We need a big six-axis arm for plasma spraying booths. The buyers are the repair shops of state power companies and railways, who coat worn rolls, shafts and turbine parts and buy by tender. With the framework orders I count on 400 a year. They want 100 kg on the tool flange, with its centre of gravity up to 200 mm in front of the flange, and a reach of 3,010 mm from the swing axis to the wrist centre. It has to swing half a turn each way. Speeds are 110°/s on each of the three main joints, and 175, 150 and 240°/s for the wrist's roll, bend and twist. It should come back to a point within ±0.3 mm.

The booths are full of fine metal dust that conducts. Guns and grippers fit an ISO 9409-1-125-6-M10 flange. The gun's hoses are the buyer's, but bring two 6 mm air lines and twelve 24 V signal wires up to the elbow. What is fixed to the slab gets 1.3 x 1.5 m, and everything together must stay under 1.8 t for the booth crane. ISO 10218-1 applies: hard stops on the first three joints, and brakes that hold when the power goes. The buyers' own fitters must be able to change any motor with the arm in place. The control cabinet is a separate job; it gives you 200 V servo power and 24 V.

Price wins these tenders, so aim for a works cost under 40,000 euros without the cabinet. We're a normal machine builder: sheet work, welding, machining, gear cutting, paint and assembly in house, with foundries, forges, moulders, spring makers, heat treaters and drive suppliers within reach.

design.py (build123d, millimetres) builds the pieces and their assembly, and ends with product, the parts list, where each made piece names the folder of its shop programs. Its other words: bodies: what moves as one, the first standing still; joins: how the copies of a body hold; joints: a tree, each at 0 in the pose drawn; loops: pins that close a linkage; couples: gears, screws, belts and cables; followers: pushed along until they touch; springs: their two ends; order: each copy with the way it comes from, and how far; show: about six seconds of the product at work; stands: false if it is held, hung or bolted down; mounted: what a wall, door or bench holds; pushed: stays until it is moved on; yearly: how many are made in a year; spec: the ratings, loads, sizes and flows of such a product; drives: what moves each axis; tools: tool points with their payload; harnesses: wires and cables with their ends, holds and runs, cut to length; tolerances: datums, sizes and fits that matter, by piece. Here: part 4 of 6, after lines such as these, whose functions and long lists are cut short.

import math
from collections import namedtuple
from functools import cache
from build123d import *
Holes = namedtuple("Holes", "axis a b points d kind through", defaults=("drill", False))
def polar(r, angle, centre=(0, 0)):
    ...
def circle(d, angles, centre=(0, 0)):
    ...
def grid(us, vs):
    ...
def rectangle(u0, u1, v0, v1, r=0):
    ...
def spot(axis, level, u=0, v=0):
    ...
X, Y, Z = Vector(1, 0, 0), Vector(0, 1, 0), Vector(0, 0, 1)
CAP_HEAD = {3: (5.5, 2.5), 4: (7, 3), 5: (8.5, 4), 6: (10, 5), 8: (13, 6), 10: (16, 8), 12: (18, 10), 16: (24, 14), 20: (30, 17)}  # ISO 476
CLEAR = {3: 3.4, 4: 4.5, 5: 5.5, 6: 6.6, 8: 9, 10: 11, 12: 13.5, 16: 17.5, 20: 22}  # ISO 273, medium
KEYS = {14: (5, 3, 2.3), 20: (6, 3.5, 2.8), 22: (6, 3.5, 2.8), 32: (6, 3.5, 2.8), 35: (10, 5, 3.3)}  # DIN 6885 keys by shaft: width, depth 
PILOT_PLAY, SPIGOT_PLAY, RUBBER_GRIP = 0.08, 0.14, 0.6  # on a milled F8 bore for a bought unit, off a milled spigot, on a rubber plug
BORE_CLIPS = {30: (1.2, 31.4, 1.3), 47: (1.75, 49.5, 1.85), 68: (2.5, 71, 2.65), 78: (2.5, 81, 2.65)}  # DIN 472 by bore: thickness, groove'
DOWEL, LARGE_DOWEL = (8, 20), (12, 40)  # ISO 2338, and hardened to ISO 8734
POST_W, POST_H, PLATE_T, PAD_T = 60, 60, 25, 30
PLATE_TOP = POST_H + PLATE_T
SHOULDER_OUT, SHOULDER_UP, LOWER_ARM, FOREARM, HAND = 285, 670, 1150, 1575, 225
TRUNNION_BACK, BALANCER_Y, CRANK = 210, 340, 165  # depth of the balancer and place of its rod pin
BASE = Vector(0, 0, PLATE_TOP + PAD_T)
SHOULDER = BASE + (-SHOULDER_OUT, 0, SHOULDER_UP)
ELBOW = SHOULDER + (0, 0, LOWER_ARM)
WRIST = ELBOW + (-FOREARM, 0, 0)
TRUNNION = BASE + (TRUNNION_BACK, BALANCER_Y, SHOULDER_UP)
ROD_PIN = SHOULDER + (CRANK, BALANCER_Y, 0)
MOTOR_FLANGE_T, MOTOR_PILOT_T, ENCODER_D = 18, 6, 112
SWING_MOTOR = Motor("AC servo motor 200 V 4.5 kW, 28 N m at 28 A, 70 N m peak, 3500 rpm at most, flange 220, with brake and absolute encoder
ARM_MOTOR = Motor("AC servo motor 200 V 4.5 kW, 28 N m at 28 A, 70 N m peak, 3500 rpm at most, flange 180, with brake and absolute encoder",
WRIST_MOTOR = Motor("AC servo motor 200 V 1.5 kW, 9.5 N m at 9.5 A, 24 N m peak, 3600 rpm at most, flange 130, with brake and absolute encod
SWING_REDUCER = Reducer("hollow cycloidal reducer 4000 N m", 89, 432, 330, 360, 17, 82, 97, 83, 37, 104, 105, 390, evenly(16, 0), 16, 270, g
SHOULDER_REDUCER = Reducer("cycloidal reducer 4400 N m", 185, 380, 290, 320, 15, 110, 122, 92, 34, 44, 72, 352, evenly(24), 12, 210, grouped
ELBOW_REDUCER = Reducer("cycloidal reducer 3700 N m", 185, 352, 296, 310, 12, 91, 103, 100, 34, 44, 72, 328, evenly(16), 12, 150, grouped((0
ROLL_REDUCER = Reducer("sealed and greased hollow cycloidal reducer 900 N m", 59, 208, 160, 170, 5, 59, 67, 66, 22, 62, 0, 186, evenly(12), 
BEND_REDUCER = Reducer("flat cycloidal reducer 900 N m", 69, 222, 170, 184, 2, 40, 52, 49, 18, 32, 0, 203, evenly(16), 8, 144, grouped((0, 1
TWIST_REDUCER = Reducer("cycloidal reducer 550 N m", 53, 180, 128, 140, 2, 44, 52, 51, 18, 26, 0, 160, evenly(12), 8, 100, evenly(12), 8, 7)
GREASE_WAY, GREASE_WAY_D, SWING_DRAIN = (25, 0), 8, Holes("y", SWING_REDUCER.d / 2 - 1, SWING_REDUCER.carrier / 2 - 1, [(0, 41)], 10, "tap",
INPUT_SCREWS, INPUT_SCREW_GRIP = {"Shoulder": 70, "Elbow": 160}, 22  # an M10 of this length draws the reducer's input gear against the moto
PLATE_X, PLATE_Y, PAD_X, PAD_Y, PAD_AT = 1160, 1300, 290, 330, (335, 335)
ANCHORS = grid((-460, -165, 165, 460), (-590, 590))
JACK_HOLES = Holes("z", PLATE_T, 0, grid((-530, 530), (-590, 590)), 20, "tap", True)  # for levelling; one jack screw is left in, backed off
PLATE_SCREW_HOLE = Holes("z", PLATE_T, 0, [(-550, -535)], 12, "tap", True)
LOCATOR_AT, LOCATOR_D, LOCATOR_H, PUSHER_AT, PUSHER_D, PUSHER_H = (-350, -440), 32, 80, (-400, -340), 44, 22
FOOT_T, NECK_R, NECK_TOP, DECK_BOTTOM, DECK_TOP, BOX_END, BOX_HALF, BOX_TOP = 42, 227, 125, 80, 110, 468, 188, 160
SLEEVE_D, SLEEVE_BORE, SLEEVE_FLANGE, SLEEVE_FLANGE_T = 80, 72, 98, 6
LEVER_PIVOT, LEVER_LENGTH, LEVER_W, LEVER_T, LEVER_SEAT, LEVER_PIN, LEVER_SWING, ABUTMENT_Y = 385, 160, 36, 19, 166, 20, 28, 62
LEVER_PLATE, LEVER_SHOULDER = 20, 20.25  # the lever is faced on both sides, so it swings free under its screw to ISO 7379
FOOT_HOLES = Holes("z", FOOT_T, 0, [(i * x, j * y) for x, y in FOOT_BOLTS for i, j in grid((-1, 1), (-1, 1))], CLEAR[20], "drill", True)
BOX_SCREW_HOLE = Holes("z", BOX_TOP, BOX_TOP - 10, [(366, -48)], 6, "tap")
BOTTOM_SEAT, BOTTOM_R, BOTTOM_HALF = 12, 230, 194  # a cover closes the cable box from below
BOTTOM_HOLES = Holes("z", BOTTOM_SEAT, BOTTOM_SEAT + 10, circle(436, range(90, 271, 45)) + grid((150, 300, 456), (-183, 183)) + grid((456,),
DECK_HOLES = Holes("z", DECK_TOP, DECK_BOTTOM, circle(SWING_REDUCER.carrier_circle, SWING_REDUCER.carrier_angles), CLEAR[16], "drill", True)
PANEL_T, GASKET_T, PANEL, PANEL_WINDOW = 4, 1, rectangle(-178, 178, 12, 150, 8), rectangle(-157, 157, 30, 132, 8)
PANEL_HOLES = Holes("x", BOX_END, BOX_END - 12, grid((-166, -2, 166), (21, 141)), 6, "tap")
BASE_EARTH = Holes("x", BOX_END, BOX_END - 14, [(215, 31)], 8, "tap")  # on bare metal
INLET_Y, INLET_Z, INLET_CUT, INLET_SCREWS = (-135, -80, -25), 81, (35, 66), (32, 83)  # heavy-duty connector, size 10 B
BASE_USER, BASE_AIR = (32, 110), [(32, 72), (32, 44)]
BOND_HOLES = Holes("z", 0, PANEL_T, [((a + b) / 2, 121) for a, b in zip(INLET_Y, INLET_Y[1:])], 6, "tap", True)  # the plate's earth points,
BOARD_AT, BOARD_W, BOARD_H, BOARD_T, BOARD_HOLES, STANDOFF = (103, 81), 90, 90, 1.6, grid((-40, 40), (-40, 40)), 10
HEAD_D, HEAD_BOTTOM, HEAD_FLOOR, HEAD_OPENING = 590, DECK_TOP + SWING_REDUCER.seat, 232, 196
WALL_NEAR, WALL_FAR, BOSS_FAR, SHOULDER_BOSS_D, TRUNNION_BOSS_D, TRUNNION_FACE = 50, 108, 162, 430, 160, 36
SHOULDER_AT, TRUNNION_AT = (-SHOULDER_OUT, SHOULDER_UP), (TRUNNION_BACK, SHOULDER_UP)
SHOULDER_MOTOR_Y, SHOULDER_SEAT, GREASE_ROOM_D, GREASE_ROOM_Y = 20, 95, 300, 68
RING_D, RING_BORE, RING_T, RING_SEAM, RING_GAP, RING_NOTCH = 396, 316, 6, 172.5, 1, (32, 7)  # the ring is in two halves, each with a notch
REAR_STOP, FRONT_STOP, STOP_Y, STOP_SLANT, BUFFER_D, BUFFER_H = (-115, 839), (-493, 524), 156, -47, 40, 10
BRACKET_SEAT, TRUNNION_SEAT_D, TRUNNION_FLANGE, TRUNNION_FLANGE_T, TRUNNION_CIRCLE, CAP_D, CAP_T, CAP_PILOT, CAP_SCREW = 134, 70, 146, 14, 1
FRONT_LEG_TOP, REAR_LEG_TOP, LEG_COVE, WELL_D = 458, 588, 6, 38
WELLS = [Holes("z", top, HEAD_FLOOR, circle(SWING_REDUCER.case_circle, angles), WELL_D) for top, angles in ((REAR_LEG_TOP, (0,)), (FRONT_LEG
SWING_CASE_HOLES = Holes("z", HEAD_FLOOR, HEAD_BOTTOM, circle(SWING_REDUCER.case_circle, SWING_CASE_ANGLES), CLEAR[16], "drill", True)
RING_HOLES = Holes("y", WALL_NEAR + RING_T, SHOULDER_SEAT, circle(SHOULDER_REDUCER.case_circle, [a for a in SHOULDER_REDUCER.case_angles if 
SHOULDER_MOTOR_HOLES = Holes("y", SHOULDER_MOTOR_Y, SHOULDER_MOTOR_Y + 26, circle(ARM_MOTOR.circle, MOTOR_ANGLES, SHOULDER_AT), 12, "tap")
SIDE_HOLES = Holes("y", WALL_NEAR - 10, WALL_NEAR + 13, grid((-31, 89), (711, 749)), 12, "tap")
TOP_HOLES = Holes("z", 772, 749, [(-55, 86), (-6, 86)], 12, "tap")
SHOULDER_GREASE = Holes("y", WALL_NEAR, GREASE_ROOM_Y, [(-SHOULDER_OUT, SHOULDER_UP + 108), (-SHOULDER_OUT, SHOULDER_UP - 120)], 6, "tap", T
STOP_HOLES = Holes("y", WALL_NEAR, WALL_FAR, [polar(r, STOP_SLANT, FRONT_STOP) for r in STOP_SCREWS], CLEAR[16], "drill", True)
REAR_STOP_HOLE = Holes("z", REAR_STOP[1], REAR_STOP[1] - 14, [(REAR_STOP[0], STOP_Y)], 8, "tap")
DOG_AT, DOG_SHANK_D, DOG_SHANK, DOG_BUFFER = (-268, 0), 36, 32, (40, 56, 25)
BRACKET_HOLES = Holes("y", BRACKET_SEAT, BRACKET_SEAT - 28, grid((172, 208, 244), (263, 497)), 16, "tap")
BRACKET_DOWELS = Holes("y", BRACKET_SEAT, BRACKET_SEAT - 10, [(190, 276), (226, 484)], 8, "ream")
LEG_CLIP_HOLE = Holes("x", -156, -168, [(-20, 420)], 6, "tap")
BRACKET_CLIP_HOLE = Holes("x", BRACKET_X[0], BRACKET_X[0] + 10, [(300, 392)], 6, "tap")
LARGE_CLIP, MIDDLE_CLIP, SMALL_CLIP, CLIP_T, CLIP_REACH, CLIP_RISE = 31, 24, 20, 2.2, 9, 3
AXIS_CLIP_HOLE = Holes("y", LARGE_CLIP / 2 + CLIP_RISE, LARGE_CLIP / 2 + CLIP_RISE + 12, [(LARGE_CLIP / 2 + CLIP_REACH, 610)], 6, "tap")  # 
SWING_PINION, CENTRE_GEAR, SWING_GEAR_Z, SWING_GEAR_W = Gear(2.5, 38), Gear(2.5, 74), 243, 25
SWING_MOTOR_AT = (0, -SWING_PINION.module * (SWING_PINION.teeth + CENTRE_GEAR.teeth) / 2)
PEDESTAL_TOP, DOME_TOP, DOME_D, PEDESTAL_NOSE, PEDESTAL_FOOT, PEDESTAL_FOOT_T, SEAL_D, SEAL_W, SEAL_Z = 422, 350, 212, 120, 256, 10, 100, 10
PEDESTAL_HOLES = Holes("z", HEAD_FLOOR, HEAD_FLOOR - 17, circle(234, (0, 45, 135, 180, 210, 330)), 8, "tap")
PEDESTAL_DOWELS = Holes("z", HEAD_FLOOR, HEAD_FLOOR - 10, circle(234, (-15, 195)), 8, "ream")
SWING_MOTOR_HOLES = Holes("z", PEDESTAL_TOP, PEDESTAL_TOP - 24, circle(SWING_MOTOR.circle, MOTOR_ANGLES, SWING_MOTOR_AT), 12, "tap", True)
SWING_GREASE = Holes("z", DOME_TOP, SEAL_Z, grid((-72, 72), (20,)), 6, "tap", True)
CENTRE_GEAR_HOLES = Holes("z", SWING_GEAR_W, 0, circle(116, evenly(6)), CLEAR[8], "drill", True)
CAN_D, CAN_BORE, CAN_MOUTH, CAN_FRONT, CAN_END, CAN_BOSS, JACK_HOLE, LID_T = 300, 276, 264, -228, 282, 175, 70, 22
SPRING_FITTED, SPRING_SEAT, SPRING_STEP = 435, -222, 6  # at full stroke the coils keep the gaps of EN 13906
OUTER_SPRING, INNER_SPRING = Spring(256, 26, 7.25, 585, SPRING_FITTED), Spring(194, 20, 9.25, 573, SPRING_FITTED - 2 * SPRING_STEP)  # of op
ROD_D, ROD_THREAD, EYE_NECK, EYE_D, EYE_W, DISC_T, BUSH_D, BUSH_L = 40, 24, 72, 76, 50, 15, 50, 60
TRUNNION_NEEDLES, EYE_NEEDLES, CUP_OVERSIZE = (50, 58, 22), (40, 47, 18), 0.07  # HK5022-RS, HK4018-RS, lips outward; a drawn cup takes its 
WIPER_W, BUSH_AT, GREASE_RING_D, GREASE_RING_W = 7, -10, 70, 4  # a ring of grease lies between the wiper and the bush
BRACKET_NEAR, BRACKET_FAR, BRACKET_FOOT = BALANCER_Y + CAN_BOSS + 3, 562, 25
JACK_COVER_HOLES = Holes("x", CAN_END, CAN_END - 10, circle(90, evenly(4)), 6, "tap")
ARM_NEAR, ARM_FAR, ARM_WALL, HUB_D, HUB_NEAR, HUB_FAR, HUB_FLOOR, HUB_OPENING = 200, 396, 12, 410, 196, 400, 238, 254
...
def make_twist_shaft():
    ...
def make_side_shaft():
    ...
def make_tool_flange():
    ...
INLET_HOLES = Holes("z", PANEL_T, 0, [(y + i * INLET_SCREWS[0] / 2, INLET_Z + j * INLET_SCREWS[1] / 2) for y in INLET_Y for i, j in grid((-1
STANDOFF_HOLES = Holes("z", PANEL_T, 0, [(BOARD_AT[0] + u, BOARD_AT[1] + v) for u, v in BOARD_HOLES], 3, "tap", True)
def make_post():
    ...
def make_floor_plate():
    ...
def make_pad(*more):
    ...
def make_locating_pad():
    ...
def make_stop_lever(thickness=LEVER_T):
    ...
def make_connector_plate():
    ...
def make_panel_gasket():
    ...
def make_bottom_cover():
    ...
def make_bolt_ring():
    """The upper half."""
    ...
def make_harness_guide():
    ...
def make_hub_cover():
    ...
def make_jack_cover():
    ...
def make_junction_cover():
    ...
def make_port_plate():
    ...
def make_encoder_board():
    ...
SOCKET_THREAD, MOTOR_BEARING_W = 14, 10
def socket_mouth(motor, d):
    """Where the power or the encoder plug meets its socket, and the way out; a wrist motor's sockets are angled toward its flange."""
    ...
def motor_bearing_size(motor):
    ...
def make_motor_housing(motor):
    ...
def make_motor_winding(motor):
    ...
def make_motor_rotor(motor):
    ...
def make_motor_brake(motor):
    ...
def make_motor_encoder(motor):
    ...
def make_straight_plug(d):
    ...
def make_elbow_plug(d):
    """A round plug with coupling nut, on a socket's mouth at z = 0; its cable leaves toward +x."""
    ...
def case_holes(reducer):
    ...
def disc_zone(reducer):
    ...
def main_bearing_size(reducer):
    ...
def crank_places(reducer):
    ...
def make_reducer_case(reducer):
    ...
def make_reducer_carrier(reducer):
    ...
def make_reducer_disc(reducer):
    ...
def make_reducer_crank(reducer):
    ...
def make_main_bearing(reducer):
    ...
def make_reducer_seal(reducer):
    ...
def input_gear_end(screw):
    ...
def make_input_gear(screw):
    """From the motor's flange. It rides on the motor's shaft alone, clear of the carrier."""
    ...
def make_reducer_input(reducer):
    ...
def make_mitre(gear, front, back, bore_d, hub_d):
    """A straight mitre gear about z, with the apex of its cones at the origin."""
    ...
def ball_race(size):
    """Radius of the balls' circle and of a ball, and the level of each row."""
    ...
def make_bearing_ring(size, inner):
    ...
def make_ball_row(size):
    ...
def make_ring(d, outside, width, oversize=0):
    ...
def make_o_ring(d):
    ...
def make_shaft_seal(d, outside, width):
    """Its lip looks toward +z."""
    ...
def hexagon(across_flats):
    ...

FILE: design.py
@cache
def make_cap_screw(d, length):
    head, key = CAP_HEAD[d]
    with BuildPart() as screw:
        turned([(0, -length), (d / 2 - 0.5, -length), (d / 2, 0.5 - length), (d / 2, 0), (head / 2, 0), (head / 2, 0.9 * d), (head / 2 - 0.09 * d, d), (0, d)])
        prism("z", d, 0.45 * d, hexagon(key), mode=Mode.SUBTRACT)
    return screw.part


def make_jack_screw():
    with BuildPart() as screw:
        boss("z", 0, -JACK_SCREW_L, 20)
        prism("z", 0, 12.5, hexagon(30), edge=1)
    return screw.part


def make_lever_screw():
    with BuildPart() as screw:
        round_piece(stepped(-22, (16, 0), (LEVER_PIN, LEVER_SHOULDER), (30, LEVER_SHOULDER + 14)))
        prism("z", LEVER_SHOULDER + 14, LEVER_SHOULDER + 5, hexagon(10), mode=Mode.SUBTRACT)
    return screw.part


def make_lock_nut(d, across_flats, height, whole):
    with BuildPart() as nut:
        prism("z", 0, height, hexagon(across_flats))
        boss("z", height, whole, 0.94 * across_flats, edge=d / 10)
        bore("z", 0, whole, d)
    return nut.part


@cache
def make_dowel(d, length):
    return plain_turned((stepped(0, (d, length)), None))


@cache
def make_nut(d, across_flats, height):
    with BuildPart() as nut:
        prism("z", 0, height, hexagon(across_flats))
        bore("z", 0, height, d)
    return nut.part


@cache
def make_key(width, length):
    with BuildPart() as key:
        with BuildSketch():
            SlotOverall(length, width)
        extrude(amount=width)
        chamfer(key.faces().sort_by(Axis.Z)[0].edges() + key.faces().sort_by(Axis.Z)[-1].edges(), 0.3)
    return key.part


@cache
def make_circlip():
    with BuildPart() as ring:
        with BuildSketch():
            with Locations((0, 0.5)):
                Circle(10)
            Rectangle(10, 11, align=(Align.CENTER, Align.MAX))
            Circle(8.1, mode=Mode.SUBTRACT)
            Rectangle(3.3, 14, align=(Align.CENTER, Align.MAX), mode=Mode.SUBTRACT)
        extrude(amount=1)
    return ring.part


@cache
def make_bore_circlip(d):
    thickness, r, k = BORE_CLIPS[d][0], BORE_CLIPS[d][1] / 2, math.sqrt(d / 47)
    with BuildPart() as ring:
        with BuildSketch():
            Circle(r)
            with Locations((0, -0.9 * k)):
                Circle(r - 3.5 * k, mode=Mode.SUBTRACT)
            with Locations((0, 4.6 * k - r)):
                Rectangle(17 * k, 5 * k)
            Rectangle(7.3 * k, 2 * r, align=(Align.CENTER, Align.MAX), mode=Mode.SUBTRACT)
            with Locations(*grid((-6.1 * k, 6.1 * k), (4.8 * k - r,))):
                Circle(1.25 * k, mode=Mode.SUBTRACT)
        extrude(amount=thickness)
    return ring.part


@cache
def make_buffer():
    with BuildPart() as buffer:
        boss("z", 0, BUFFER_H, BUFFER_D, edge=3)
        boss("z", 0, -12, 8)
    return buffer.part


@cache
def make_hole_plug(d):
    with BuildPart() as plug:
        turned([(0, 0), (d / 2 - 3, 0), (d / 2 - 3, -12), ((d + RUBBER_GRIP) / 2, -12, 1), ((d + RUBBER_GRIP) / 2, 0), (d / 2 + 3, 0), (d / 2 + 3, 3, 1.5), (0, 3)])
    return plug.part


@cache
def make_grease_nipple():
    with BuildPart() as nipple:
        turned([(0, -5.5), (3, -5.5), (3, 3), (2.2, 6), (3.25, 8, 1), (2, 10), (0, 10)])
        prism("z", 0, 3, hexagon(7))
    return nipple.part


def make_screw_plug():
    with BuildPart() as plug:
        round_piece(stepped(-8, (10, 0), (14, 3)))
        prism("z", 3, -2, hexagon(5), mode=Mode.SUBTRACT)
    return plug.part


@cache
def make_standoff():
    with BuildPart() as standoff:
        prism("z", 0, STANDOFF, hexagon(5.5))
        boss("z", 0, -PANEL_T, 3)
        bore("z", STANDOFF, STANDOFF - 6, 3)
    return standoff.part


@cache
def make_bulkhead(d, head, height):
    """A socket or air union that goes through a plate from z = 0 down, with its cap on."""
    with BuildPart() as fitting:
        boss("z", 0, -BULKHEAD_L, d)
        prism("z", 0, 5, hexagon(head), edge=0.8)
        round_piece(stepped(4, (head - 7, 8), (head - 2, height), lead_in=1))
        bore("z", height, height - 1.5, head - 11)
    return fitting.part


@cache
def make_bulkhead_nut(d, head):
    with BuildPart() as nut:
        prism("z", 0, -5, hexagon(head))
        bore("z", 0, -5, d)
    return nut.part


def oblong(wide, long, r):
    return rectangle(-wide / 2, wide / 2, -long / 2, long / 2, r)


def hood_threads(extra=0):
    return Holes("z", INLET_H - 12, INLET_H - 22, circle(HOOD_SCREWS + extra, (270, 90)), 4, "tap")


@cache
def make_inlet(extra=0):
    with BuildPart() as inlet:
        prism("z", 0, 4, oblong(43, 94 + extra, 4))
        prism("z", 4, INLET_H, oblong(43, 73 + extra, 5))
        prism("z", 0, -INLET_BACK, oblong(34, 64 + extra, 3))
        for side in (-1, 1):  # the locking lever's cheeks
            prism("x", side * 21.5, side * 23.5, [(-7, 10, 3), (7, 10, 3), (9, 34, 8), (22, 66, 3), (12, 70, 3), (-2, 44, 6), (-14, 40, 3)])
            boss("x", side * 21, side * 25, 9, (0, 18), 1)
        prism("z", INLET_H, INLET_H - 12, oblong(34, 64 + extra, 3), mode=Mode.SUBTRACT)
        drill(Holes("z", 0, 4, grid(*((-s / 2, s / 2) for s in (INLET_SCREWS[0], INLET_SCREWS[1] + extra))), CLEAR[4]), hood_threads(extra))
    return inlet.part


@cache
def make_hood(extra=0):
    with BuildPart() as hood:
        prism("z", 0, -12, oblong(33.8, 63.8 + extra, 3))
        prism("z", 0, 14, oblong(43, 73 + extra, 5))
        prism("z", 14, HOOD_H - 24, oblong(40, 70 + extra, 9), draft=4, edge=5)
        prism("z", HOOD_H - 24, HOOD_H - 12, hexagon(30), edge=1)
        boss("z", HOOD_H - 12, HOOD_H, 28, edge=4)
        holes = Holes("z", HOOD_SEAT, -12, hood_threads(extra).points, CLEAR[4])
        drill(holes, sunk(holes, 8, HOOD_H))
    return hood.part


def clip_centre(d):
    """Where a P-clip holds its bundle, from its screw."""
    return Vector(-d / 2 - CLIP_REACH, 0, d / 2 + CLIP_RISE)


@cache
def make_p_clip(d):
    centre = clip_centre(d)
    with BuildPart() as clip:
        prism("z", 0, CLIP_T, rectangle(centre.X, 7.5, -7.5, 7.5, 2))
        boss("y", -8.5, 8.5, d + 5.6, (centre.X, centre.Z))
        bore("y", -8.5, 8.5, d, (centre.X, centre.Z))
        bore("z", 0, CLIP_T, 6.4)
    return clip.part


# ======== Places
def put(at, z=Z, x=None):
    return Location(Plane(Vector(at), x_dir=x if x is not None else (Y if abs(z.X) > 0.9 else X), z_dir=z))


def facing(axis, angle):
    return spot(axis, 0, *polar(1, angle))


def on(holes, origin, lift=0):
    """A place over the mouth of each hole, looking out of it; origin is a point or a place."""
    out = spot(holes.axis, math.copysign(1, holes.a - holes.b))
    frame = origin if isinstance(origin, Location) else Location(origin)
    return [frame * put(spot(holes.axis, holes.a, *p) + out * lift, out) for p in holes.points]


def dowelled(holes, origin):
    """A place on the floor of each of these holes."""
    return on(holes, origin, -abs(holes.b - holes.a))


def from_behind(holes):
    return holes._replace(a=holes.b, b=holes.a)


def in_gear_room(ahead, at=(0, 0), angle=90):
    return put(ELBOW + spot("x", GEAR_FLOOR - ahead, *at), -X, facing("x", angle))


AXES = ("Swing", "Shoulder", "Elbow", "Roll", "Bend", "Twist")
MOTORS = dict(zip(AXES, (SWING_MOTOR, ARM_MOTOR, ARM_MOTOR, WRIST_MOTOR, WRIST_MOTOR, WRIST_MOTOR)))
REDUCERS = dict(zip(AXES, (SWING_REDUCER, SHOULDER_REDUCER, ELBOW_REDUCER, ROLL_REDUCER, BEND_REDUCER, TWIST_REDUCER)))
# each gear is clocked so that a gap meets its mate's tooth
IDLER_CLOCK = {axis: TRAIN_ANGLE[axis] + (0 if gear.teeth % 2 else 180 / gear.teeth) for axis, gear in IDLERS.items()}
PINION_CLOCK = {axis: TRAIN_ANGLE[axis] + (180 / MOTOR_GEARS[axis].teeth if gear.teeth % 2 else 0) for axis, gear in IDLERS.items()}
CROSS_CLOCK = 180 / TWIST_MITRE.teeth
LAY_CLOCK = 180 / LAY_GEAR.teeth - CROSS_CLOCK * CROSS_GEAR.teeth / LAY_GEAR.teeth
SWING_KEY, BEND_KEY, TWIST_KEY = facing("z", 90 + 180 / SWING_PINION.teeth), facing("y", 180 / BEND_MITRE.teeth), facing("x", LAY_CLOCK + CROSS_CLOCK)
ALONG_WRIST, CROSS_SHAFT, LAY_SHAFT = put(WRIST, X, Z), put(WRIST, -Y, facing("y", CROSS_CLOCK)), put(WRIST - X * LAY, -Y, facing("y", LAY_CLOCK))
TWIST_INPUT, SWING_PINION_PLACE = put(WRIST - X * LAY, -X, TWIST_KEY), put(BASE + spot("z", 0, *SWING_MOTOR_AT), Z, SWING_KEY)
MOTOR_PLACE = {"Swing": put(BASE + spot("z", PEDESTAL_TOP, *SWING_MOTOR_AT), Z, -X), "Shoulder": put(SHOULDER + Y * SHOULDER_MOTOR_Y, -Y, -Z), "Elbow": put(ELBOW + Y * ELBOW_MOTOR_Y, -Y, X),
               **{axis: put(ELBOW + spot("x", MOTOR_FACE, *at), X, -Z) for axis, at in MOTOR_AT.items()}}
ROTOR_PLACE = {**MOTOR_PLACE, "Swing": SWING_PINION_PLACE * Pos(Z=PEDESTAL_TOP), **{axis: put(MOTOR_PLACE[axis].position, X, facing("x", PINION_CLOCK[axis])) for axis in IDLERS}}
REDUCER_PLACE = {"Swing": put(BASE + Z * DECK_TOP), "Shoulder": put(SHOULDER + Y * HUB_SEAT, -Y, -X), "Elbow": put(ELBOW + Y * ELBOW_CARRIER_Y, Y, facing("y", ELBOW_CLOCK)),
                 "Roll": put(WRIST + X * BODY_BACK, X), "Bend": put(WRIST + Y * BEND_CARRIER_Y, Y, -X), "Twist": put(WRIST + X * (TOOL_T - HAND), X)}
INPUT_PLACE = {axis: put(MOTOR_PLACE[axis].position, Y, key) if axis in INPUT_SCREWS else put(place.position, place.z_axis.direction, key)
               for (axis, place), key in zip(REDUCER_PLACE.items(), (-Y, -Z, X, Z, BEND_KEY, TWIST_KEY))}
CENTRE_GEAR_PLACE, TOOL_PLACE, LID_PLACE, ROD_PLACE = put(BASE + Z * SWING_GEAR_Z, Z, -Y), put(WRIST + X * (TOOL_T - HAND), -X, Z), put(TRUNNION + X * CAN_FRONT, X), put(ROD_PIN + X * EYE_NECK, X)
TRUNNION_PLACES = [put(BASE + spot("y", TRUNNION_FACE, *TRUNNION_AT), -Y), put(BASE + spot("y", BRACKET_FAR, *TRUNNION_AT), Y, -X)]
PANEL_PLACE, PORT_PLACE = put(BASE + X * (BOX_END + GASKET_T), X), put(ELBOW + Y * PORT_FACE, -Y)
BOARD_PLACE = put(BASE + spot("x", BOX_END + GASKET_T - STANDOFF, *BOARD_AT), -X, -Y)
INLET_PLACES = [PANEL_PLACE * Pos(y, INLET_Z, PANEL_T) for y in INLET_Y]
ARM_INLET_PLACE, GUIDE_PLACE = put(ELBOW + spot("y", ARM_INLET_FACE, *ARM_INLET_AT), Y, facing("y", ARM_INLET_SLANT - 90)), Location(ELBOW + Z * GUIDE_SEAT)
USER_PLACES = [PANEL_PLACE * Pos(*BASE_USER, PANEL_T), PORT_PLACE * Pos(*PORT_SOCKET, COVER_T)]
AIR_PLACES = [PANEL_PLACE * Pos(*p, PANEL_T) for p in BASE_AIR] + [PORT_PLACE * Pos(*p, COVER_T) for p in PORT_AIR]
STOP_PLACE = put(BASE + spot("y", WALL_FAR, *FRONT_STOP), Y, facing("y", STOP_SLANT))
STUD_PLACES = [in_gear_room(GEAR_PLANE[axis] - STUD_COLLAR, IDLER_AT[axis]) for axis in IDLERS]
PLUG_WAYS = {"Power": (-Y, -Y, facing("x", -165), Y, Y, Y), "Encoder": (facing("x", -120), X, -Z, Y, Y, Y)}
PLUG_PLACES = {kind: [put((MOTOR_PLACE[axis] * Pos(mouth)).position, (MOTOR_PLACE[axis] * put(mouth, out)).z_axis.direction, way) for axis, way in zip(AXES, ways) for mouth, out in [socket_mouth(MOTORS[axis], MOTORS[axis].sockets[k])]]
               for k, (kind, ways) in enumerate(PLUG_WAYS.items())}
LARGE_WASHERS = [in_gear_room(GEAR_PLANE["Twist"] + PINION_L, at) for at in MOTOR_AT.values()] + [shaft * Pos(Z=SIDE_GEAR + SIDE_GEAR_W) for shaft in (CROSS_SHAFT, LAY_SHAFT)]
TWIST_MITRES = [ALONG_WRIST, CROSS_SHAFT, LAY_SHAFT, TWIST_INPUT]
SMALL_WASHERS = [place * Pos(Z=TWIST_MITRE_FRONT) * Rot(X=180) for place in TWIST_MITRES]
EYE_PLACE, DOG_PLACE = put(ROD_PIN, -Y), Location(BASE + spot("z", HEAD_BOTTOM, *DOG_AT))
HUB_PLACE = {axis: ALONG_WRIST * Pos(Z=mouth) for axis, mouth in HUB_MOUTH.items()}

# Places by the copy that holds them. Each grease room has a port at each end; one is unscrewed as the outlet while it is filled.
NIPPLES = {"Turning head-1": on(SHOULDER_GREASE, BASE), "Motor pedestal-1": on(SWING_GREASE, BASE), "Elbow housing-1": on(GEAR_GREASE, ELBOW), "Gear cover-1": on(COVER_GREASE, ELBOW),
           "Lower arm-1": on(ELBOW_GREASE, SHOULDER), "Wrist body-1": on(WRIST_GREASE, WRIST), "Cheek-1": on(CHEEK_GREASE, WRIST), "Bend housing-1": on(TWIST_GREASE, WRIST),
           "Near trunnion pin-1": on(TRUNNION_GREASE, TRUNNION_PLACES[0]), "Far trunnion pin-1": on(TRUNNION_GREASE, TRUNNION_PLACES[1]),
           "Balancer lid-1": on(LID_GREASE, LID_PLACE), "Rod eye-1": on(EYE_GREASE, EYE_PLACE)}
OUTLETS = {"Wrist cover-1": on(SIDE_PLUG_HOLE, WRIST), "Twist reducer carrier-1": on(TWIST_OUTLET, REDUCER_PLACE["Twist"]), "Swing reducer case-1": on(SWING_DRAIN, REDUCER_PLACE["Swing"])}
DOWELS = {"Turning head-1": dowelled(PEDESTAL_DOWELS, BASE) + dowelled(BRACKET_DOWELS, BASE), "Elbow housing-1": dowelled(GEAR_COVER_DOWELS, ELBOW),
          "Twist reducer carrier-1": dowelled(CARRIER_DOWELS[TWIST_REDUCER], REDUCER_PLACE["Twist"])}
LARGE_DOWELS = {"Bend housing-1": dowelled(CHEEK_DOWELS, WRIST), "Elbow reducer carrier-1": dowelled(CARRIER_DOWELS[ELBOW_REDUCER], REDUCER_PLACE["Elbow"])}
WASHERS_M12 = {"Elbow housing-1": on(ELBOW_CARRIER_HOLES, ELBOW) + on(BUTTRESS_HOLES, ELBOW), "Forearm-1": on(NOSE_HOLES, ELBOW, REAR_FLANGE_T), "Cheek-1": on(CHEEK_HOLES, WRIST, CHEEK_SCREW_SEAT)}
BUFFERS = {"Stop block-1": on(STOP_BLOCK_HOLES[1], STOP_PLACE), "Turning head-1": on(REAR_STOP_HOLE, BASE),
           "Lower arm-1": [place for holes in (ELBOW_BUFFER_HOLE, from_behind(ELBOW_BUFFER_HOLE)) for place in on(holes, Location(SHOULDER) * ELBOW_DOG)]}
FITTINGS = {"Grease nipple": NIPPLES, "Grease plug": OUTLETS, "Dowel": DOWELS, "Large dowel": LARGE_DOWELS, "Washer M12": WASHERS_M12, "Buffer": BUFFERS,
            "Washer M10": {"Gear cover-1": on(GEAR_COVER_HOLES, ELBOW, COVER_SCREW_SEAT)}, "Toothed washer": {"Connector plate-1": on(BOND_HOLES, PANEL_PLACE)},
            "Well plug": {"Turning head-1": [place for wells in WELLS for place in on(wells, BASE)]}}
# the copy that holds each lip seal, and the place of its back
SEAL_SEATS = {"Sleeve": ("Motor pedestal-1", put(BASE + Z * (SEAL_Z + SEAL_W), -Z)), "Roll wheel": ("Gear cover-1", put(ELBOW + X * (GEAR_JOINT - 19), X)),
              "Bend wheel": ("Roll wheel-1", put(in_gear_room(GEAR_PLANE["Roll"] + 15).position, X)), "Twist wheel": ("Bend wheel-1", put(in_gear_room(GEAR_PLANE["Bend"] + 15).position, X)),
              "Bend shaft": ("Wrist body-1", put(WRIST + X * (BEND_CLIP + 14), -X)), "Twist shaft": ("Bend shaft-1", put(WRIST + X * (BEND_SHAFT_END - 1), -X)),
              "Steady": ("Bend housing-1", put(WRIST + Y * (SIDE_INNER - 1), -Y))}


def clip_place(holes, origin, toward, k=0):
    place = on(holes, origin)[k]
    return put(place.position, place.z_axis.direction, -toward)


LARGE_CLIPS = [clip_place(AXIS_CLIP_HOLE, BASE, -X), clip_place(JUNCTION_CLIP_HOLE, ELBOW, Z)]
MIDDLE_CLIPS = [clip_place(CASE_CLIP_HOLE, ELBOW, -X), clip_place(BRACKET_CLIP_HOLE, BASE, -Z), clip_place(ARM_CLIP_HOLES, SHOULDER, X), clip_place(ARM_CLIP_HOLES, SHOULDER, facing("y", -24), 1),
                clip_place(ARM_CLIP_HOLES, SHOULDER, facing("y", 20), 2), clip_place(GUIDE_CLIP_HOLE, GUIDE_PLACE, -X)]
SMALL_CLIPS = [clip_place(LEG_CLIP_HOLE, BASE, Z)]
CLIPS = {f"{size} clip-{k}": (d, place) for size, d, places in (("Large", LARGE_CLIP, LARGE_CLIPS), ("Middle", MIDDLE_CLIP, MIDDLE_CLIPS), ("Small", SMALL_CLIP, SMALL_CLIPS)) for k, place in enumerate(places, 1)}
CLIP_BODIES = ["head", "upper arm", "upper arm", "head", "lower arm", "lower arm", "lower arm", "upper arm", "head"]
# size, place, the copy in the inner ring, the copy round the outer ring
BEARING_SEATS = [
    ("6004", SWING_PINION_PLACE * Pos(Z=PINION_FOOT), "Swing pinion-1", "Turning head-1"),
    ("6004", in_gear_room(-12), "Twist wheel-1", "Elbow housing-1"),
    ("6806", in_gear_room(GEAR_PLANE["Bend"]), "Twist wheel-1", "Bend wheel-1"),
    ("6810", in_gear_room(GEAR_PLANE["Roll"]), "Bend wheel-1", "Roll wheel-1"),
    ("6816", in_gear_room(GEAR_FLOOR - GEAR_JOINT), "Roll wheel-1", "Gear cover-1"),
    *[("3003", in_gear_room(GEAR_PLANE[axis], IDLER_AT[axis]), f"Idler stud-{k}", f"{axis} idler-1") for k, axis in enumerate(IDLERS, 1)],
    *[("6008", ALONG_WRIST * Pos(Z=z), "Bend shaft-1", "Wrist body-1") for z in BEND_BEARINGS],
    ("6903", ALONG_WRIST * Pos(Z=TWIST_BEARING), "Twist shaft-1", "Bend shaft-1"),
    *[("6005", CROSS_SHAFT * Pos(Z=z), "Side shaft-1", "Wrist body-1") for z in SIDE_BEARINGS],
    *[("6005", LAY_SHAFT * Pos(Z=z), "Side shaft-2", "Bend housing-1") for z in SIDE_BEARINGS],
    ("6812", put(WRIST + Y * STEADY_Y, -Y), "Wrist body-1", "Bend housing-1")]
# ISO 4762: thread, length, the body (or one for each copy), places
SCREWS = {
    "Anchor screw": (20, 70, "base", [Pos(x, y, PLATE_TOP + 3) for x, y in ANCHORS]),
    "Foot screw": (20, 70, "base", on(FOOT_HOLES, BASE, 3)),
    "Pusher screw": (12, 45, "base", [Pos(*PUSHER_AT, BASE.Z + PUSHER_H)]),
    "Swing carrier screw": (16, 55, "base", on(from_behind(DECK_HOLES), BASE)),
    "Plate screw": (12, 25, "base", on(PLATE_SCREW_HOLE, Z * POST_H)),
    "Panel screw": (6, 16, "base", on(PANEL_HOLES, BASE, GASKET_T + PANEL_T)),
    "Bottom cover screw": (6, 12, "base", on(BOTTOM_HOLES, BASE, COVER_T)),
    "Blanking screw": (6, 10, ["base", "upper arm"], on(BOX_SCREW_HOLE, BASE) + on(CASE_PAD_HOLE, ELBOW)),
    "Earth screw": (8, 12, "base", on(BASE_EARTH, BASE, WASHER_M8[2])),
    "Bond screw": (6, 8, "base", on(BOND_HOLES, PANEL_PLACE, TOOTHED_WASHER[2])),
    "Inlet screw": (4, 8, "base", on(INLET_HOLES, PANEL_PLACE, 4)),
    "Hood screw": (4, 50, ["base"] * 6 + ["upper arm"] * 2, [place for inlet in INLET_PLACES for place in on(hood_threads(), inlet, HOOD_SEAT + 12)] + on(hood_threads(ARM_INLET_EXTRA), ARM_INLET_PLACE, HOOD_SEAT + 12)),
    "Board screw": (3, 6, "base", [BOARD_PLACE * Pos(u, v, BOARD_T) for u, v in BOARD_HOLES]),
    "Centre gear screw": (8, 40, "centre gear", on(CENTRE_GEAR_HOLES, CENTRE_GEAR_PLACE)),
    "Pinion screw": (10, 180, "swing rotor", [SWING_PINION_PLACE * Pos(Z=PINION_FOOT) * Rot(X=180)]),
    **{f"{axis} input screw": (10, length, f"{axis.lower()} rotor", [INPUT_PLACE[axis] * Pos(Z=input_gear_end(length))]) for axis, length in INPUT_SCREWS.items()},
    "Swing case screw": (16, 65, "head", on(SWING_CASE_HOLES, BASE)),
    "Pedestal screw": (8, 25, "head", on(PEDESTAL_HOLES, BASE, PEDESTAL_FOOT_T)),
    "Swing motor screw": (12, 40, "head", on(SWING_MOTOR_HOLES, BASE, MOTOR_FLANGE_T)),
    "Shoulder case screw": (12, 70, "head", on(RING_HOLES, BASE, RING_T)),
    "Shoulder motor screw": (12, 40, "head", on(SHOULDER_MOTOR_HOLES, BASE, MOTOR_FLANGE_T)),
    "Stop screw": (16, 80, "head", on(STOP_HOLES, BASE)),
    "Accessory screw": (12, 20, "head", on(SIDE_HOLES, BASE)),
    "Top screw": (12, 35, "head", on(TOP_HOLES, BASE, 17)),
    "Bracket screw": (16, 50, "head", on(BRACKET_HOLES, BASE, BRACKET_FOOT)),
    "Trunnion screw": (8, 20, "head", [place for pin in TRUNNION_PLACES for place in on(TRUNNION_PIN_HOLES, pin)]),
    "Cap screw": (6, 16, "head", [place for pin in TRUNNION_PLACES for place in on(CAP_HOLE, pin * Pos(Z=TRUNNION_FLANGE_T))]),
    "Lid screw": (8, 40, "balancer", on(LID_SCREW_HOLES, LID_PLACE)),
    "Jack cover screw": (6, 10, "balancer", on(JACK_COVER_HOLES, TRUNNION, COVER_T)),
    "Shoulder carrier screw": (16, 60, "lower arm", on(from_behind(HUB_HOLES), SHOULDER)),
    "Hub cover screw": (6, 16, "lower arm", on(HUB_COVER_HOLES, SHOULDER, COVER_T)),
    "Elbow case screw": (12, 60, "lower arm", on(from_behind(ELBOW_CASE_HOLES), SHOULDER)),
    "Elbow carrier screw": (12, 65, "upper arm", on(ELBOW_CARRIER_HOLES, ELBOW, WASHER_M12[2])),
    "Buttress screw": (12, 85, "upper arm", on(BUTTRESS_HOLES, ELBOW, WASHER_M12[2])),
    "Arm inlet screw": (4, 12, "upper arm", on(ARM_INLET_HOLES, ELBOW, 4)),
    "Guide screw": (8, 20, "upper arm", on(GUIDE_HOLES, ELBOW, GUIDE_T)),
    "Elbow motor screw": (12, 40, "upper arm", on(ELBOW_MOTOR_HOLES, ELBOW, MOTOR_FLANGE_T)),
    "Wrist motor screw": (8, 30, "upper arm", on(WRIST_MOTOR_HOLES, ELBOW, MOTOR_FLANGE_T)),
    "Gear cover screw": (10, 40, "upper arm", on(GEAR_COVER_HOLES, ELBOW, COVER_SCREW_SEAT + WASHER_M10[2])),
    "Junction screw": (6, 12, "upper arm", on(JUNCTION_HOLES, ELBOW, COVER_T)),
    "Port plate screw": (6, 12, "upper arm", on(PORT_HOLES, ELBOW, COVER_T) + [PORT_PLACE * Pos(*PORT_EARTH, COVER_T)]),
    "Forearm screw": (12, 40, "upper arm", on(NOSE_HOLES, ELBOW, REAR_FLANGE_T + WASHER_M12[2])),
    "Pad screw": (8, 10, "upper arm", on(PAD_SCREW_HOLES, ELBOW)),
    "Roll case screw": (8, 65, "upper arm", on(case_holes(ROLL_REDUCER), REDUCER_PLACE["Roll"])),
    "Roll carrier screw": (10, 30, "wrist body", on(from_behind(ROLL_CARRIER_HOLES), WRIST)),
    "Bend carrier screw": (8, 25, "wrist body", on(from_behind(BEND_CARRIER_HOLES), WRIST)),
    "Bend case screw": (8, 55, "bend housing", on(case_holes(BEND_REDUCER), REDUCER_PLACE["Bend"])),
    "Cheek screw": (12, 45, "bend housing", on(CHEEK_HOLES, WRIST, CHEEK_SCREW_SEAT + WASHER_M12[2])),
    "Wrist cover screw": (5, 16, "bend housing", on(SIDE_COVER_HOLES, WRIST, SIDE_SCREW_SEAT)),
    "Twist case screw": (8, 50, "bend housing", on(case_holes(TWIST_REDUCER), REDUCER_PLACE["Twist"])),
    "Tool flange screw": (8, 20, "flange", on(TOOL_HOLES, TOOL_PLACE)),
    "Gear screw": (8, 16, ["roll rotor", "bend rotor", "twist rotor", "cross shaft", "lay shaft"], [place * Pos(Z=3) for place in LARGE_WASHERS]),
    "Mitre screw": (5, 12, ["twist tube", "cross shaft", "lay shaft", "twist input"], [place * Pos(Z=2) for place in SMALL_WASHERS]),
    "Clip screw": (6, 10, CLIP_BODIES, [place * Pos(Z=CLIP_T) for _, place in CLIPS.values()])}


def copies(piece, places):
    return [place * piece for place in places]


def screws(name):
    d, length, _, places = SCREWS[name]
    return copies(make_cap_screw(d, length), places)


def fittings(name, piece):
    return copies(piece, [place for places in FITTINGS[name].values() for place in places])


def lip_seal(name):
    return SEAL_SEATS[name][1] * make_shaft_seal(*SEALS[name])


def rings(size, inner):
    return copies(make_bearing_ring(size, inner), [place for kind, place, _, _ in BEARING_SEATS if kind == size])


def ball_rows(size):
    return copies(make_ball_row(size), [place * Pos(Z=level) for kind, place, _, _ in BEARING_SEATS if kind == size for level in ball_race(size)[2]])


def keys(shaft, seats):
    return [shaft * put((d / 2 - KEYS[d][1], 0, (a + b) / 2), X, Z) * make_key(KEYS[d][0], b - a) for d, a, b in seats]


def reducer_ring(name):
    axis, d, level = REDUCER_RINGS[name]
    return REDUCER_PLACE[axis] * Pos(Z=level) * make_o_ring(d)


def discs(axis):
    a, b = disc_zone(REDUCERS[axis])
    return copies(make_reducer_disc(REDUCERS[axis]), [REDUCER_PLACE[axis] * Pos(Z=z) for z in (a, (a + b + 1) / 2)])


def main_bearings(axis):
    (a, b), width = disc_zone(REDUCERS[axis]), main_bearing_size(REDUCERS[axis])[2]
    return copies(make_main_bearing(REDUCERS[axis]), [REDUCER_PLACE[axis] * Pos(Z=z) for z in (a - width, b)])


def cranks(axis):
    return copies(make_reducer_crank(REDUCERS[axis]), [REDUCER_PLACE[axis] * Pos(*place) for place in crank_places(REDUCERS[axis])])


def motor_parts(make, motor, places=MOTOR_PLACE):
    return copies(make(motor), [places[axis] for axis in AXES if MOTORS[axis] is motor])


def motor_bearings(motor):
    return copies(make_ring(*motor_bearing_size(motor)), [MOTOR_PLACE[axis] * Pos(Z=z) for axis in AXES if MOTORS[axis] is motor for z in (MOTOR_FLANGE_T + 4 - MOTOR_BEARING_W, motor.stator)])


if __name__ == "__main__":
    assembly = Compound(children=[
        *copies(make_post(), [Pos(x, y) for x, y in ANCHORS]),  # Post
        Pos(Z=POST_H) * make_floor_plate(),  # Floor plate-1
        put((-PAD_AT[0], -PAD_AT[1], PLATE_TOP), Z, -X) * make_locating_pad(),  # Locating pad-1
        *copies(make_pad(), [put((*PAD_AT, PLATE_TOP)), put((PAD_AT[0], -PAD_AT[1], BASE.Z), -Z, X), put((-PAD_AT[0], PAD_AT[1], BASE.Z), -Z, -X)]),  # Pad
        Pos(*LOCATOR_AT, BASE.Z) * make_locator(),  # Locator-1
        Pos(*PUSHER_AT, BASE.Z) * make_pusher(),  # Locating collar-1
        Pos(*JACK_HOLES.points[1], POST_H + JACK_SCREW_L) * make_jack_screw(),  # Jack screw-1
        *copies(make_ring(21, 37, 3), [Pos(x, y, PLATE_TOP) for x, y in ANCHORS] + on(FOOT_HOLES, BASE)),  # Washer M20
        Location(BASE) * make_base(),  # Base-1
        Location(BASE + Z * (DECK_TOP - SLEEVE_FLANGE_T)) * make_cable_sleeve(),  # Cable sleeve-1
        Location(BASE) * make_sleeve_liner(),  # Sleeve liner-1
        put(BASE + Z * DOME_TOP, -Z) * make_ring(*SLEEVE_BRUSH, RUBBER_GRIP),  # Sleeve brush-1
        Location(BASE + Z * (BOTTOM_SEAT - COVER_T)) * make_bottom_cover(),  # Bottom cover-1
        PANEL_PLACE * Pos(Z=-GASKET_T) * make_panel_gasket(),  # Panel gasket-1
        Location(BASE + (LEVER_PIVOT, 0, LEVER_SEAT)) * make_stop_lever(),  # Stop lever-1
        Location(BASE + (LEVER_PIVOT, 0, LEVER_SEAT)) * make_lever_screw(),  # Lever screw-1
        on(BASE_EARTH, BASE)[0] * make_ring(*WASHER_M8),  # Earth washer-1
        PANEL_PLACE * make_connector_plate(),  # Connector plate-1
        *fittings("Toothed washer", make_ring(*TOOTHED_WASHER)),  # Toothed washer
        *copies(make_inlet(), INLET_PLACES),  # Inlet
        *copies(make_hood(), [place * Pos(Z=INLET_H) for place in INLET_PLACES]),  # Hood
        *copies(make_standoff(), on(from_behind(STANDOFF_HOLES), PANEL_PLACE)),  # Standoff
        BOARD_PLACE * make_encoder_board(),  # Encoder board-1

        *copies(make_bulkhead(*USER_SOCKET), USER_PLACES),  # User socket
        *copies(make_bulkhead_nut(*USER_SOCKET[:2]), [place * Pos(Z=-t) for place, t in zip(USER_PLACES, (PANEL_T, COVER_T))]),  # User socket nut
        *copies(make_bulkhead(*AIR_UNION), AIR_PLACES),  # Air union
        *copies(make_bulkhead_nut(*AIR_UNION[:2]), [place * Pos(Z=-t) for place, t in zip(AIR_PLACES, (PANEL_T, PANEL_T, COVER_T, COVER_T))]),  # Air union nut
        Location(BASE) * make_head(),  # Turning head-1
        *fittings("Well plug", make_hole_plug(WELL_D)),  # Well plug
        Location(BASE) * make_pedestal(),  # Motor pedestal-1
        DOG_PLACE * make_swing_dog(),  # Swing dog-1
        DOG_PLACE * Rot(X=180) * make_ring(*DOG_BUFFER),  # Dog buffer-1
        *copies(make_nut(*TOP_NUT), on(TOP_HOLES, BASE)),  # Top nut
        CENTRE_GEAR_PLACE * make_centre_gear(),  # Centre gear-1
        SWING_PINION_PLACE * make_swing_pinion(),  # Swing pinion-1
        *copies(make_bolt_ring(), [put(SHOULDER + Y * RING_HOLES.a, -Y, way) for way in (X, -X)]),  # Bolt ring
        STOP_PLACE * make_stop_block(),  # Stop block-1
        *fittings("Buffer", make_buffer()),  # Buffer
        *fittings("Grease nipple", make_grease_nipple()),  # Grease nipple
        Location(BASE) * make_bracket(),  # Balancer bracket-1
        TRUNNION_PLACES[0] * make_trunnion_pin(NEAR_PIN_L),  # Near trunnion pin-1
        TRUNNION_PLACES[1] * make_trunnion_pin(FAR_PIN_L),  # Far trunnion pin-1
        *copies(make_trunnion_cap(), [place * Pos(Z=TRUNNION_FLANGE_T) for place in TRUNNION_PLACES]),  # Trunnion cap
        Location(TRUNNION) * make_balancer_housing(),  # Balancer housing-1
        *copies(make_ring(*TRUNNION_NEEDLES, CUP_OVERSIZE), [put(TRUNNION + way * (CAN_BOSS - 0.5), -way) for way in (-Y, Y)]),  # Trunnion needle bearing
        LID_PLACE * make_balancer_lid(),  # Balancer lid-1
        LID_PLACE * Pos(Z=BUSH_AT) * make_rod_bush(),  # Rod bush-1
        LID_PLACE * Pos(Z=WIPER_W - LID_T) * Rot(X=180) * make_shaft_seal(ROD_D, BUSH_D, WIPER_W),  # Rod wiper-1
        put(TRUNNION + X * CAN_END, X) * make_jack_cover(),  # Jack cover-1
        put(TRUNNION + X * SPRING_SEAT, X) * make_spring(OUTER_SPRING),  # Balancer spring-1
        put(TRUNNION + X * (SPRING_SEAT + SPRING_STEP), X) * make_spring(INNER_SPRING),  # Inner spring-1
        put(TRUNNION + X * (SPRING_SEAT + SPRING_FITTED), X) * make_spring_disc(),  # Spring disc-1
        put(TRUNNION + X * (SPRING_SEAT + SPRING_FITTED + DISC_T), X) * make_lock_nut(*ROD_NUT),  # Rod nut-1
        ROD_PLACE * make_rod(),  # Balancer rod-1
        put(ROD_PIN, -Y) * make_rod_eye(),  # Rod eye-1
        *copies(make_ring(*EYE_NEEDLES, CUP_OVERSIZE), [put(ROD_PIN + way * (EYE_W / 2 - 1), -way) for way in (-Y, Y)]),  # Eye needle bearing
        put(SHOULDER + (CRANK, HUB_FAR - ROD_PIN_L - 0.5, 0), Y) * make_rod_pin(),  # Rod pin-1
        Location(SHOULDER) * make_lower_arm(),  # Lower arm-1
        put(SHOULDER + Y * HUB_FAR, Y) * make_hub_cover(),  # Hub cover-1
        *copies(make_hole_plug(CORE_HOLE_D), [put(SHOULDER + spot("y", y, *CORE_HOLE_AT), way) for y, way in ((ARM_NEAR - CORE_BOSS, -Y), (ARM_FAR + CORE_BOSS, Y))]),  # Core plug
        Location(ELBOW) * make_elbow_housing(),  # Elbow housing-1
        Location(ELBOW) * make_gear_cover(),  # Gear cover-1
        put(ELBOW + X * BOX_BACK, X) * make_junction_cover(),  # Junction cover-1
        PORT_PLACE * make_port_plate(),  # Port plate-1
        PORT_PLACE * Pos(*PORT_EARTH) * Rot(X=180) * make_lock_nut(*PORT_NUT),  # Port nut-1
        *fittings("Washer M12", make_ring(*WASHER_M12)),  # Washer M12
        *fittings("Washer M10", make_ring(*WASHER_M10)),  # Washer M10
        in_gear_room(GEAR_FLOOR - SHIM_FLOOR) * make_ring(*WHEEL_SHIM),  # Wheel shim-1
        ARM_INLET_PLACE * make_inlet(ARM_INLET_EXTRA),  # Arm inlet-1
        ARM_INLET_PLACE * Pos(Z=INLET_H) * make_hood(ARM_INLET_EXTRA),  # Arm hood-1
        GUIDE_PLACE * make_harness_guide(),  # Harness guide-1
        *copies(make_idler_stud(), STUD_PLACES),  # Idler stud
        *copies(make_circlip(), [place * Pos(Z=CLIP_AT) for place in STUD_PLACES]),  # Circlip
        in_gear_room(GEAR_PLANE["Twist"], MOTOR_AT["Roll"], PINION_CLOCK["Roll"]) * make_roll_pinion(),  # Roll pinion-1
        in_gear_room(GEAR_PLANE["Bend"] + GEAR_W, MOTOR_AT["Bend"], PINION_CLOCK["Bend"]) * Rot(X=180) * make_wrist_pinion("Bend"),  # Wrist pinion-1
        in_gear_room(GEAR_PLANE["Twist"], MOTOR_AT["Twist"], PINION_CLOCK["Twist"]) * make_wrist_pinion("Twist"),  # Twist pinion-1
        in_gear_room(GEAR_PLANE["Roll"], IDLER_AT["Roll"], IDLER_CLOCK["Roll"]) * make_idler("Roll"),  # Roll idler-1
        in_gear_room(0, angle=TRAIN_ANGLE["Roll"]) * make_wheel("Roll"),  # Roll wheel-1
        in_gear_room(DRIVE_TUBES["Roll"][2]) * make_drive_tube("Roll"),  # Roll tube-1
        HUB_PLACE["Roll"] * make_tube_hub("Roll"),  # Roll hub-1
        in_gear_room(GEAR_PLANE["Bend"], IDLER_AT["Bend"], IDLER_CLOCK["Bend"]) * make_idler("Bend"),  # Bend idler-1
        in_gear_room(0, angle=TRAIN_ANGLE["Bend"]) * make_wheel("Bend"),  # Bend wheel-1
        in_gear_room(DRIVE_TUBES["Bend"][2]) * make_drive_tube("Bend"),  # Bend tube-1
        HUB_PLACE["Bend"] * make_tube_hub("Bend"),  # Bend hub-1
        in_gear_room(GEAR_PLANE["Twist"], IDLER_AT["Twist"], IDLER_CLOCK["Twist"]) * make_idler("Twist"),  # Twist idler-1
        in_gear_room(0, angle=TRAIN_ANGLE["Twist"]) * make_wheel("Twist"),  # Twist wheel-1
        in_gear_room(DRIVE_TUBES["Twist"][2]) * make_drive_tube("Twist"),  # Twist tube-1
        HUB_PLACE["Twist"] * make_tube_hub("Twist"),  # Twist hub-1
        Location(ELBOW) * make_forearm(),  # Forearm-1
        Location(WRIST) * make_wrist_body(),  # Wrist body-1
        Location(WRIST) * make_bend_housing(),  # Bend housing-1
        Location(WRIST) * make_cheek(),  # Cheek-1
        Location(WRIST) * make_wrist_cover(),  # Wrist cover-1
        *fittings("Grease plug", make_screw_plug()),  # Grease plug
        TOOL_PLACE * make_tool_flange(),  # Tool flange-1
        ALONG_WRIST * make_bend_shaft(),  # Bend shaft-1
        ALONG_WRIST * make_twist_shaft(),  # Twist shaft-1
        *copies(make_side_shaft(), [CROSS_SHAFT, LAY_SHAFT]),  # Side shaft
        ALONG_WRIST * Pos(Z=NEEDLES_AT) * make_ring(*TWIST_NEEDLES, CUP_OVERSIZE / 2),  # Twist needle bearing-1
        *copies(make_bore_circlip(47), [shaft * Pos(Z=SIDE_CLIP) for shaft in (CROSS_SHAFT, LAY_SHAFT)]),  # Bore circlip
        ALONG_WRIST * Pos(Z=TWIST_CLIP) * make_bore_circlip(30),  # Twist circlip-1
        ALONG_WRIST * Pos(Z=BEND_CLIP) * make_bore_circlip(BODY_BORE),  # Bend circlip-1
        ALONG_WRIST * Pos(Z=BEND_CLIP - BEND_SHIM[2]) * make_ring(*BEND_SHIM),  # Bend shim-1
        put(WRIST + Y * STEADY_END, -Y) * make_bore_circlip(78),  # Steady circlip-1
        CROSS_SHAFT * Pos(Z=SIDE_GEAR) * make_side_gear(CROSS_GEAR),  # Cross gear-1
        LAY_SHAFT * Pos(Z=SIDE_GEAR) * make_side_gear(LAY_GEAR),  # Lay gear-1
        *copies(make_mitre(BEND_MITRE, BEND_MITRE_FRONT, BEND_MITRE_BACK, 32, 47), [ALONG_WRIST, put(WRIST, Y, BEND_KEY)]),  # Bend mitre
        *copies(make_mitre(TWIST_MITRE, TWIST_MITRE_FRONT, TWIST_MITRE_BACK, MITRE_BORE, 27), TWIST_MITRES),  # Twist mitre
        *keys(ALONG_WRIST, BEND_SHAFT_KEYS),  # Key 6x20
        *[key for shaft in TWIST_MITRES[:3] for key in keys(shaft, [MITRE_KEY])],  # Key 5x20
        *keys(CROSS_SHAFT, SIDE_SHAFT_KEYS[1:]) + keys(LAY_SHAFT, SIDE_SHAFT_KEYS[1:]),  # Key 6x25
        *copies(make_ring(9, 28, 3), LARGE_WASHERS),  # Gear washer
        *copies(make_ring(5.5, 18, 2), SMALL_WASHERS),  # Mitre washer
        *fittings("Dowel", make_dowel(*DOWEL)),  # Dowel
        *fittings("Large dowel", make_dowel(*LARGE_DOWEL)),  # Large dowel
        *copies(make_p_clip(LARGE_CLIP), LARGE_CLIPS),  # Large clip
        *copies(make_p_clip(MIDDLE_CLIP), MIDDLE_CLIPS),  # Middle clip
        *copies(make_p_clip(SMALL_CLIP), SMALL_CLIPS),  # Small clip
        *copies(make_elbow_plug(ARM_MOTOR.sockets[0]), PLUG_PLACES["Power"][:3]),  # Power plug
        *copies(make_straight_plug(WRIST_MOTOR.sockets[0]), PLUG_PLACES["Power"][3:]),  # Wrist power plug
        *copies(make_elbow_plug(ARM_MOTOR.sockets[1]), PLUG_PLACES["Encoder"][:3]),  # Encoder plug
        *copies(make_straight_plug(WRIST_MOTOR.sockets[1]), PLUG_PLACES["Encoder"][3:]),  # Wrist encoder plug
        *copies(make_o_ring(LARGE_O_RING), [MOTOR_PLACE[axis] * Pos(Z=O_RING_AT) for axis in AXES[:3]]),  # Large O-ring
        *copies(make_o_ring(SMALL_O_RING), [MOTOR_PLACE[axis] * Pos(Z=O_RING_AT) for axis in AXES[3:]]),  # Small O-ring
        reducer_ring("Swing"),  # Swing O-ring-1
        reducer_ring("Sleeve"),  # Sleeve O-ring-1
        reducer_ring("Shoulder"),  # Shoulder O-ring-1
        reducer_ring("Elbow"),  # Elbow O-ring-1
        reducer_ring("Elbow case"),  # Elbow case O-ring-1
        reducer_ring("Bend"),  # Bend O-ring-1
        reducer_ring("Twist"),  # Twist O-ring-1
        reducer_ring("Cheek"),  # Cheek O-ring-1
        lip_seal("Sleeve"),  # Sleeve seal-1
        lip_seal("Roll wheel"),  # Roll wheel seal-1
        lip_seal("Bend wheel"),  # Bend wheel seal-1
        lip_seal("Twist wheel"),  # Twist wheel seal-1
        lip_seal("Bend shaft"),  # Bend shaft seal-1
        lip_seal("Twist shaft"),  # Twist shaft seal-1
        lip_seal("Steady"),  # Steady seal-1
        *motor_parts(make_motor_housing, SWING_MOTOR),  # Swing motor housing
        *motor_parts(make_motor_winding, SWING_MOTOR),  # Swing motor winding
        *motor_parts(make_motor_brake, SWING_MOTOR),  # Swing motor brake
        *motor_parts(make_motor_encoder, SWING_MOTOR),  # Swing motor encoder
        *motor_parts(make_motor_rotor, SWING_MOTOR, ROTOR_PLACE),  # Swing motor rotor
        *motor_bearings(SWING_MOTOR),  # Swing motor bearing
        *motor_parts(make_motor_housing, ARM_MOTOR),  # Arm motor housing
        *motor_parts(make_motor_winding, ARM_MOTOR),  # Arm motor winding
        *motor_parts(make_motor_brake, ARM_MOTOR),  # Arm motor brake
        *motor_parts(make_motor_encoder, ARM_MOTOR),  # Arm motor encoder
        *motor_parts(make_motor_rotor, ARM_MOTOR, ROTOR_PLACE),  # Arm motor rotor
        *motor_bearings(ARM_MOTOR),  # Arm motor bearing
        *motor_parts(make_motor_housing, WRIST_MOTOR),  # Wrist motor housing
        *motor_parts(make_motor_winding, WRIST_MOTOR),  # Wrist motor winding
        *motor_parts(make_motor_brake, WRIST_MOTOR),  # Wrist motor brake
        *motor_parts(make_motor_encoder, WRIST_MOTOR),  # Wrist motor encoder
        *motor_parts(make_motor_rotor, WRIST_MOTOR, ROTOR_PLACE),  # Wrist motor rotor
        *motor_bearings(WRIST_MOTOR),  # Wrist motor bearing
        REDUCER_PLACE["Swing"] * make_reducer_case(SWING_REDUCER),  # Swing reducer case-1
        REDUCER_PLACE["Swing"] * make_reducer_carrier(SWING_REDUCER),  # Swing reducer carrier-1
        REDUCER_PLACE["Swing"] * make_reducer_seal(SWING_REDUCER),  # Swing reducer seal-1
        INPUT_PLACE["Swing"] * make_reducer_input(SWING_REDUCER),  # Swing reducer input-1
        *discs("Swing"),  # Swing reducer disc
        *main_bearings("Swing"),  # Swing reducer bearing
        *cranks("Swing"),  # Swing reducer crank
        REDUCER_PLACE["Shoulder"] * make_reducer_case(SHOULDER_REDUCER),  # Shoulder reducer case-1
        REDUCER_PLACE["Shoulder"] * make_reducer_carrier(SHOULDER_REDUCER),  # Shoulder reducer carrier-1
        REDUCER_PLACE["Shoulder"] * make_reducer_seal(SHOULDER_REDUCER),  # Shoulder reducer seal-1
        INPUT_PLACE["Shoulder"] * make_input_gear(INPUT_SCREWS["Shoulder"]),  # Shoulder reducer input-1
        *discs("Shoulder"),  # Shoulder reducer disc
        *main_bearings("Shoulder"),  # Shoulder reducer bearing
        *cranks("Shoulder"),  # Shoulder reducer crank
        REDUCER_PLACE["Elbow"] * make_reducer_case(ELBOW_REDUCER),  # Elbow reducer case-1
        REDUCER_PLACE["Elbow"] * make_reducer_carrier(ELBOW_REDUCER),  # Elbow reducer carrier-1
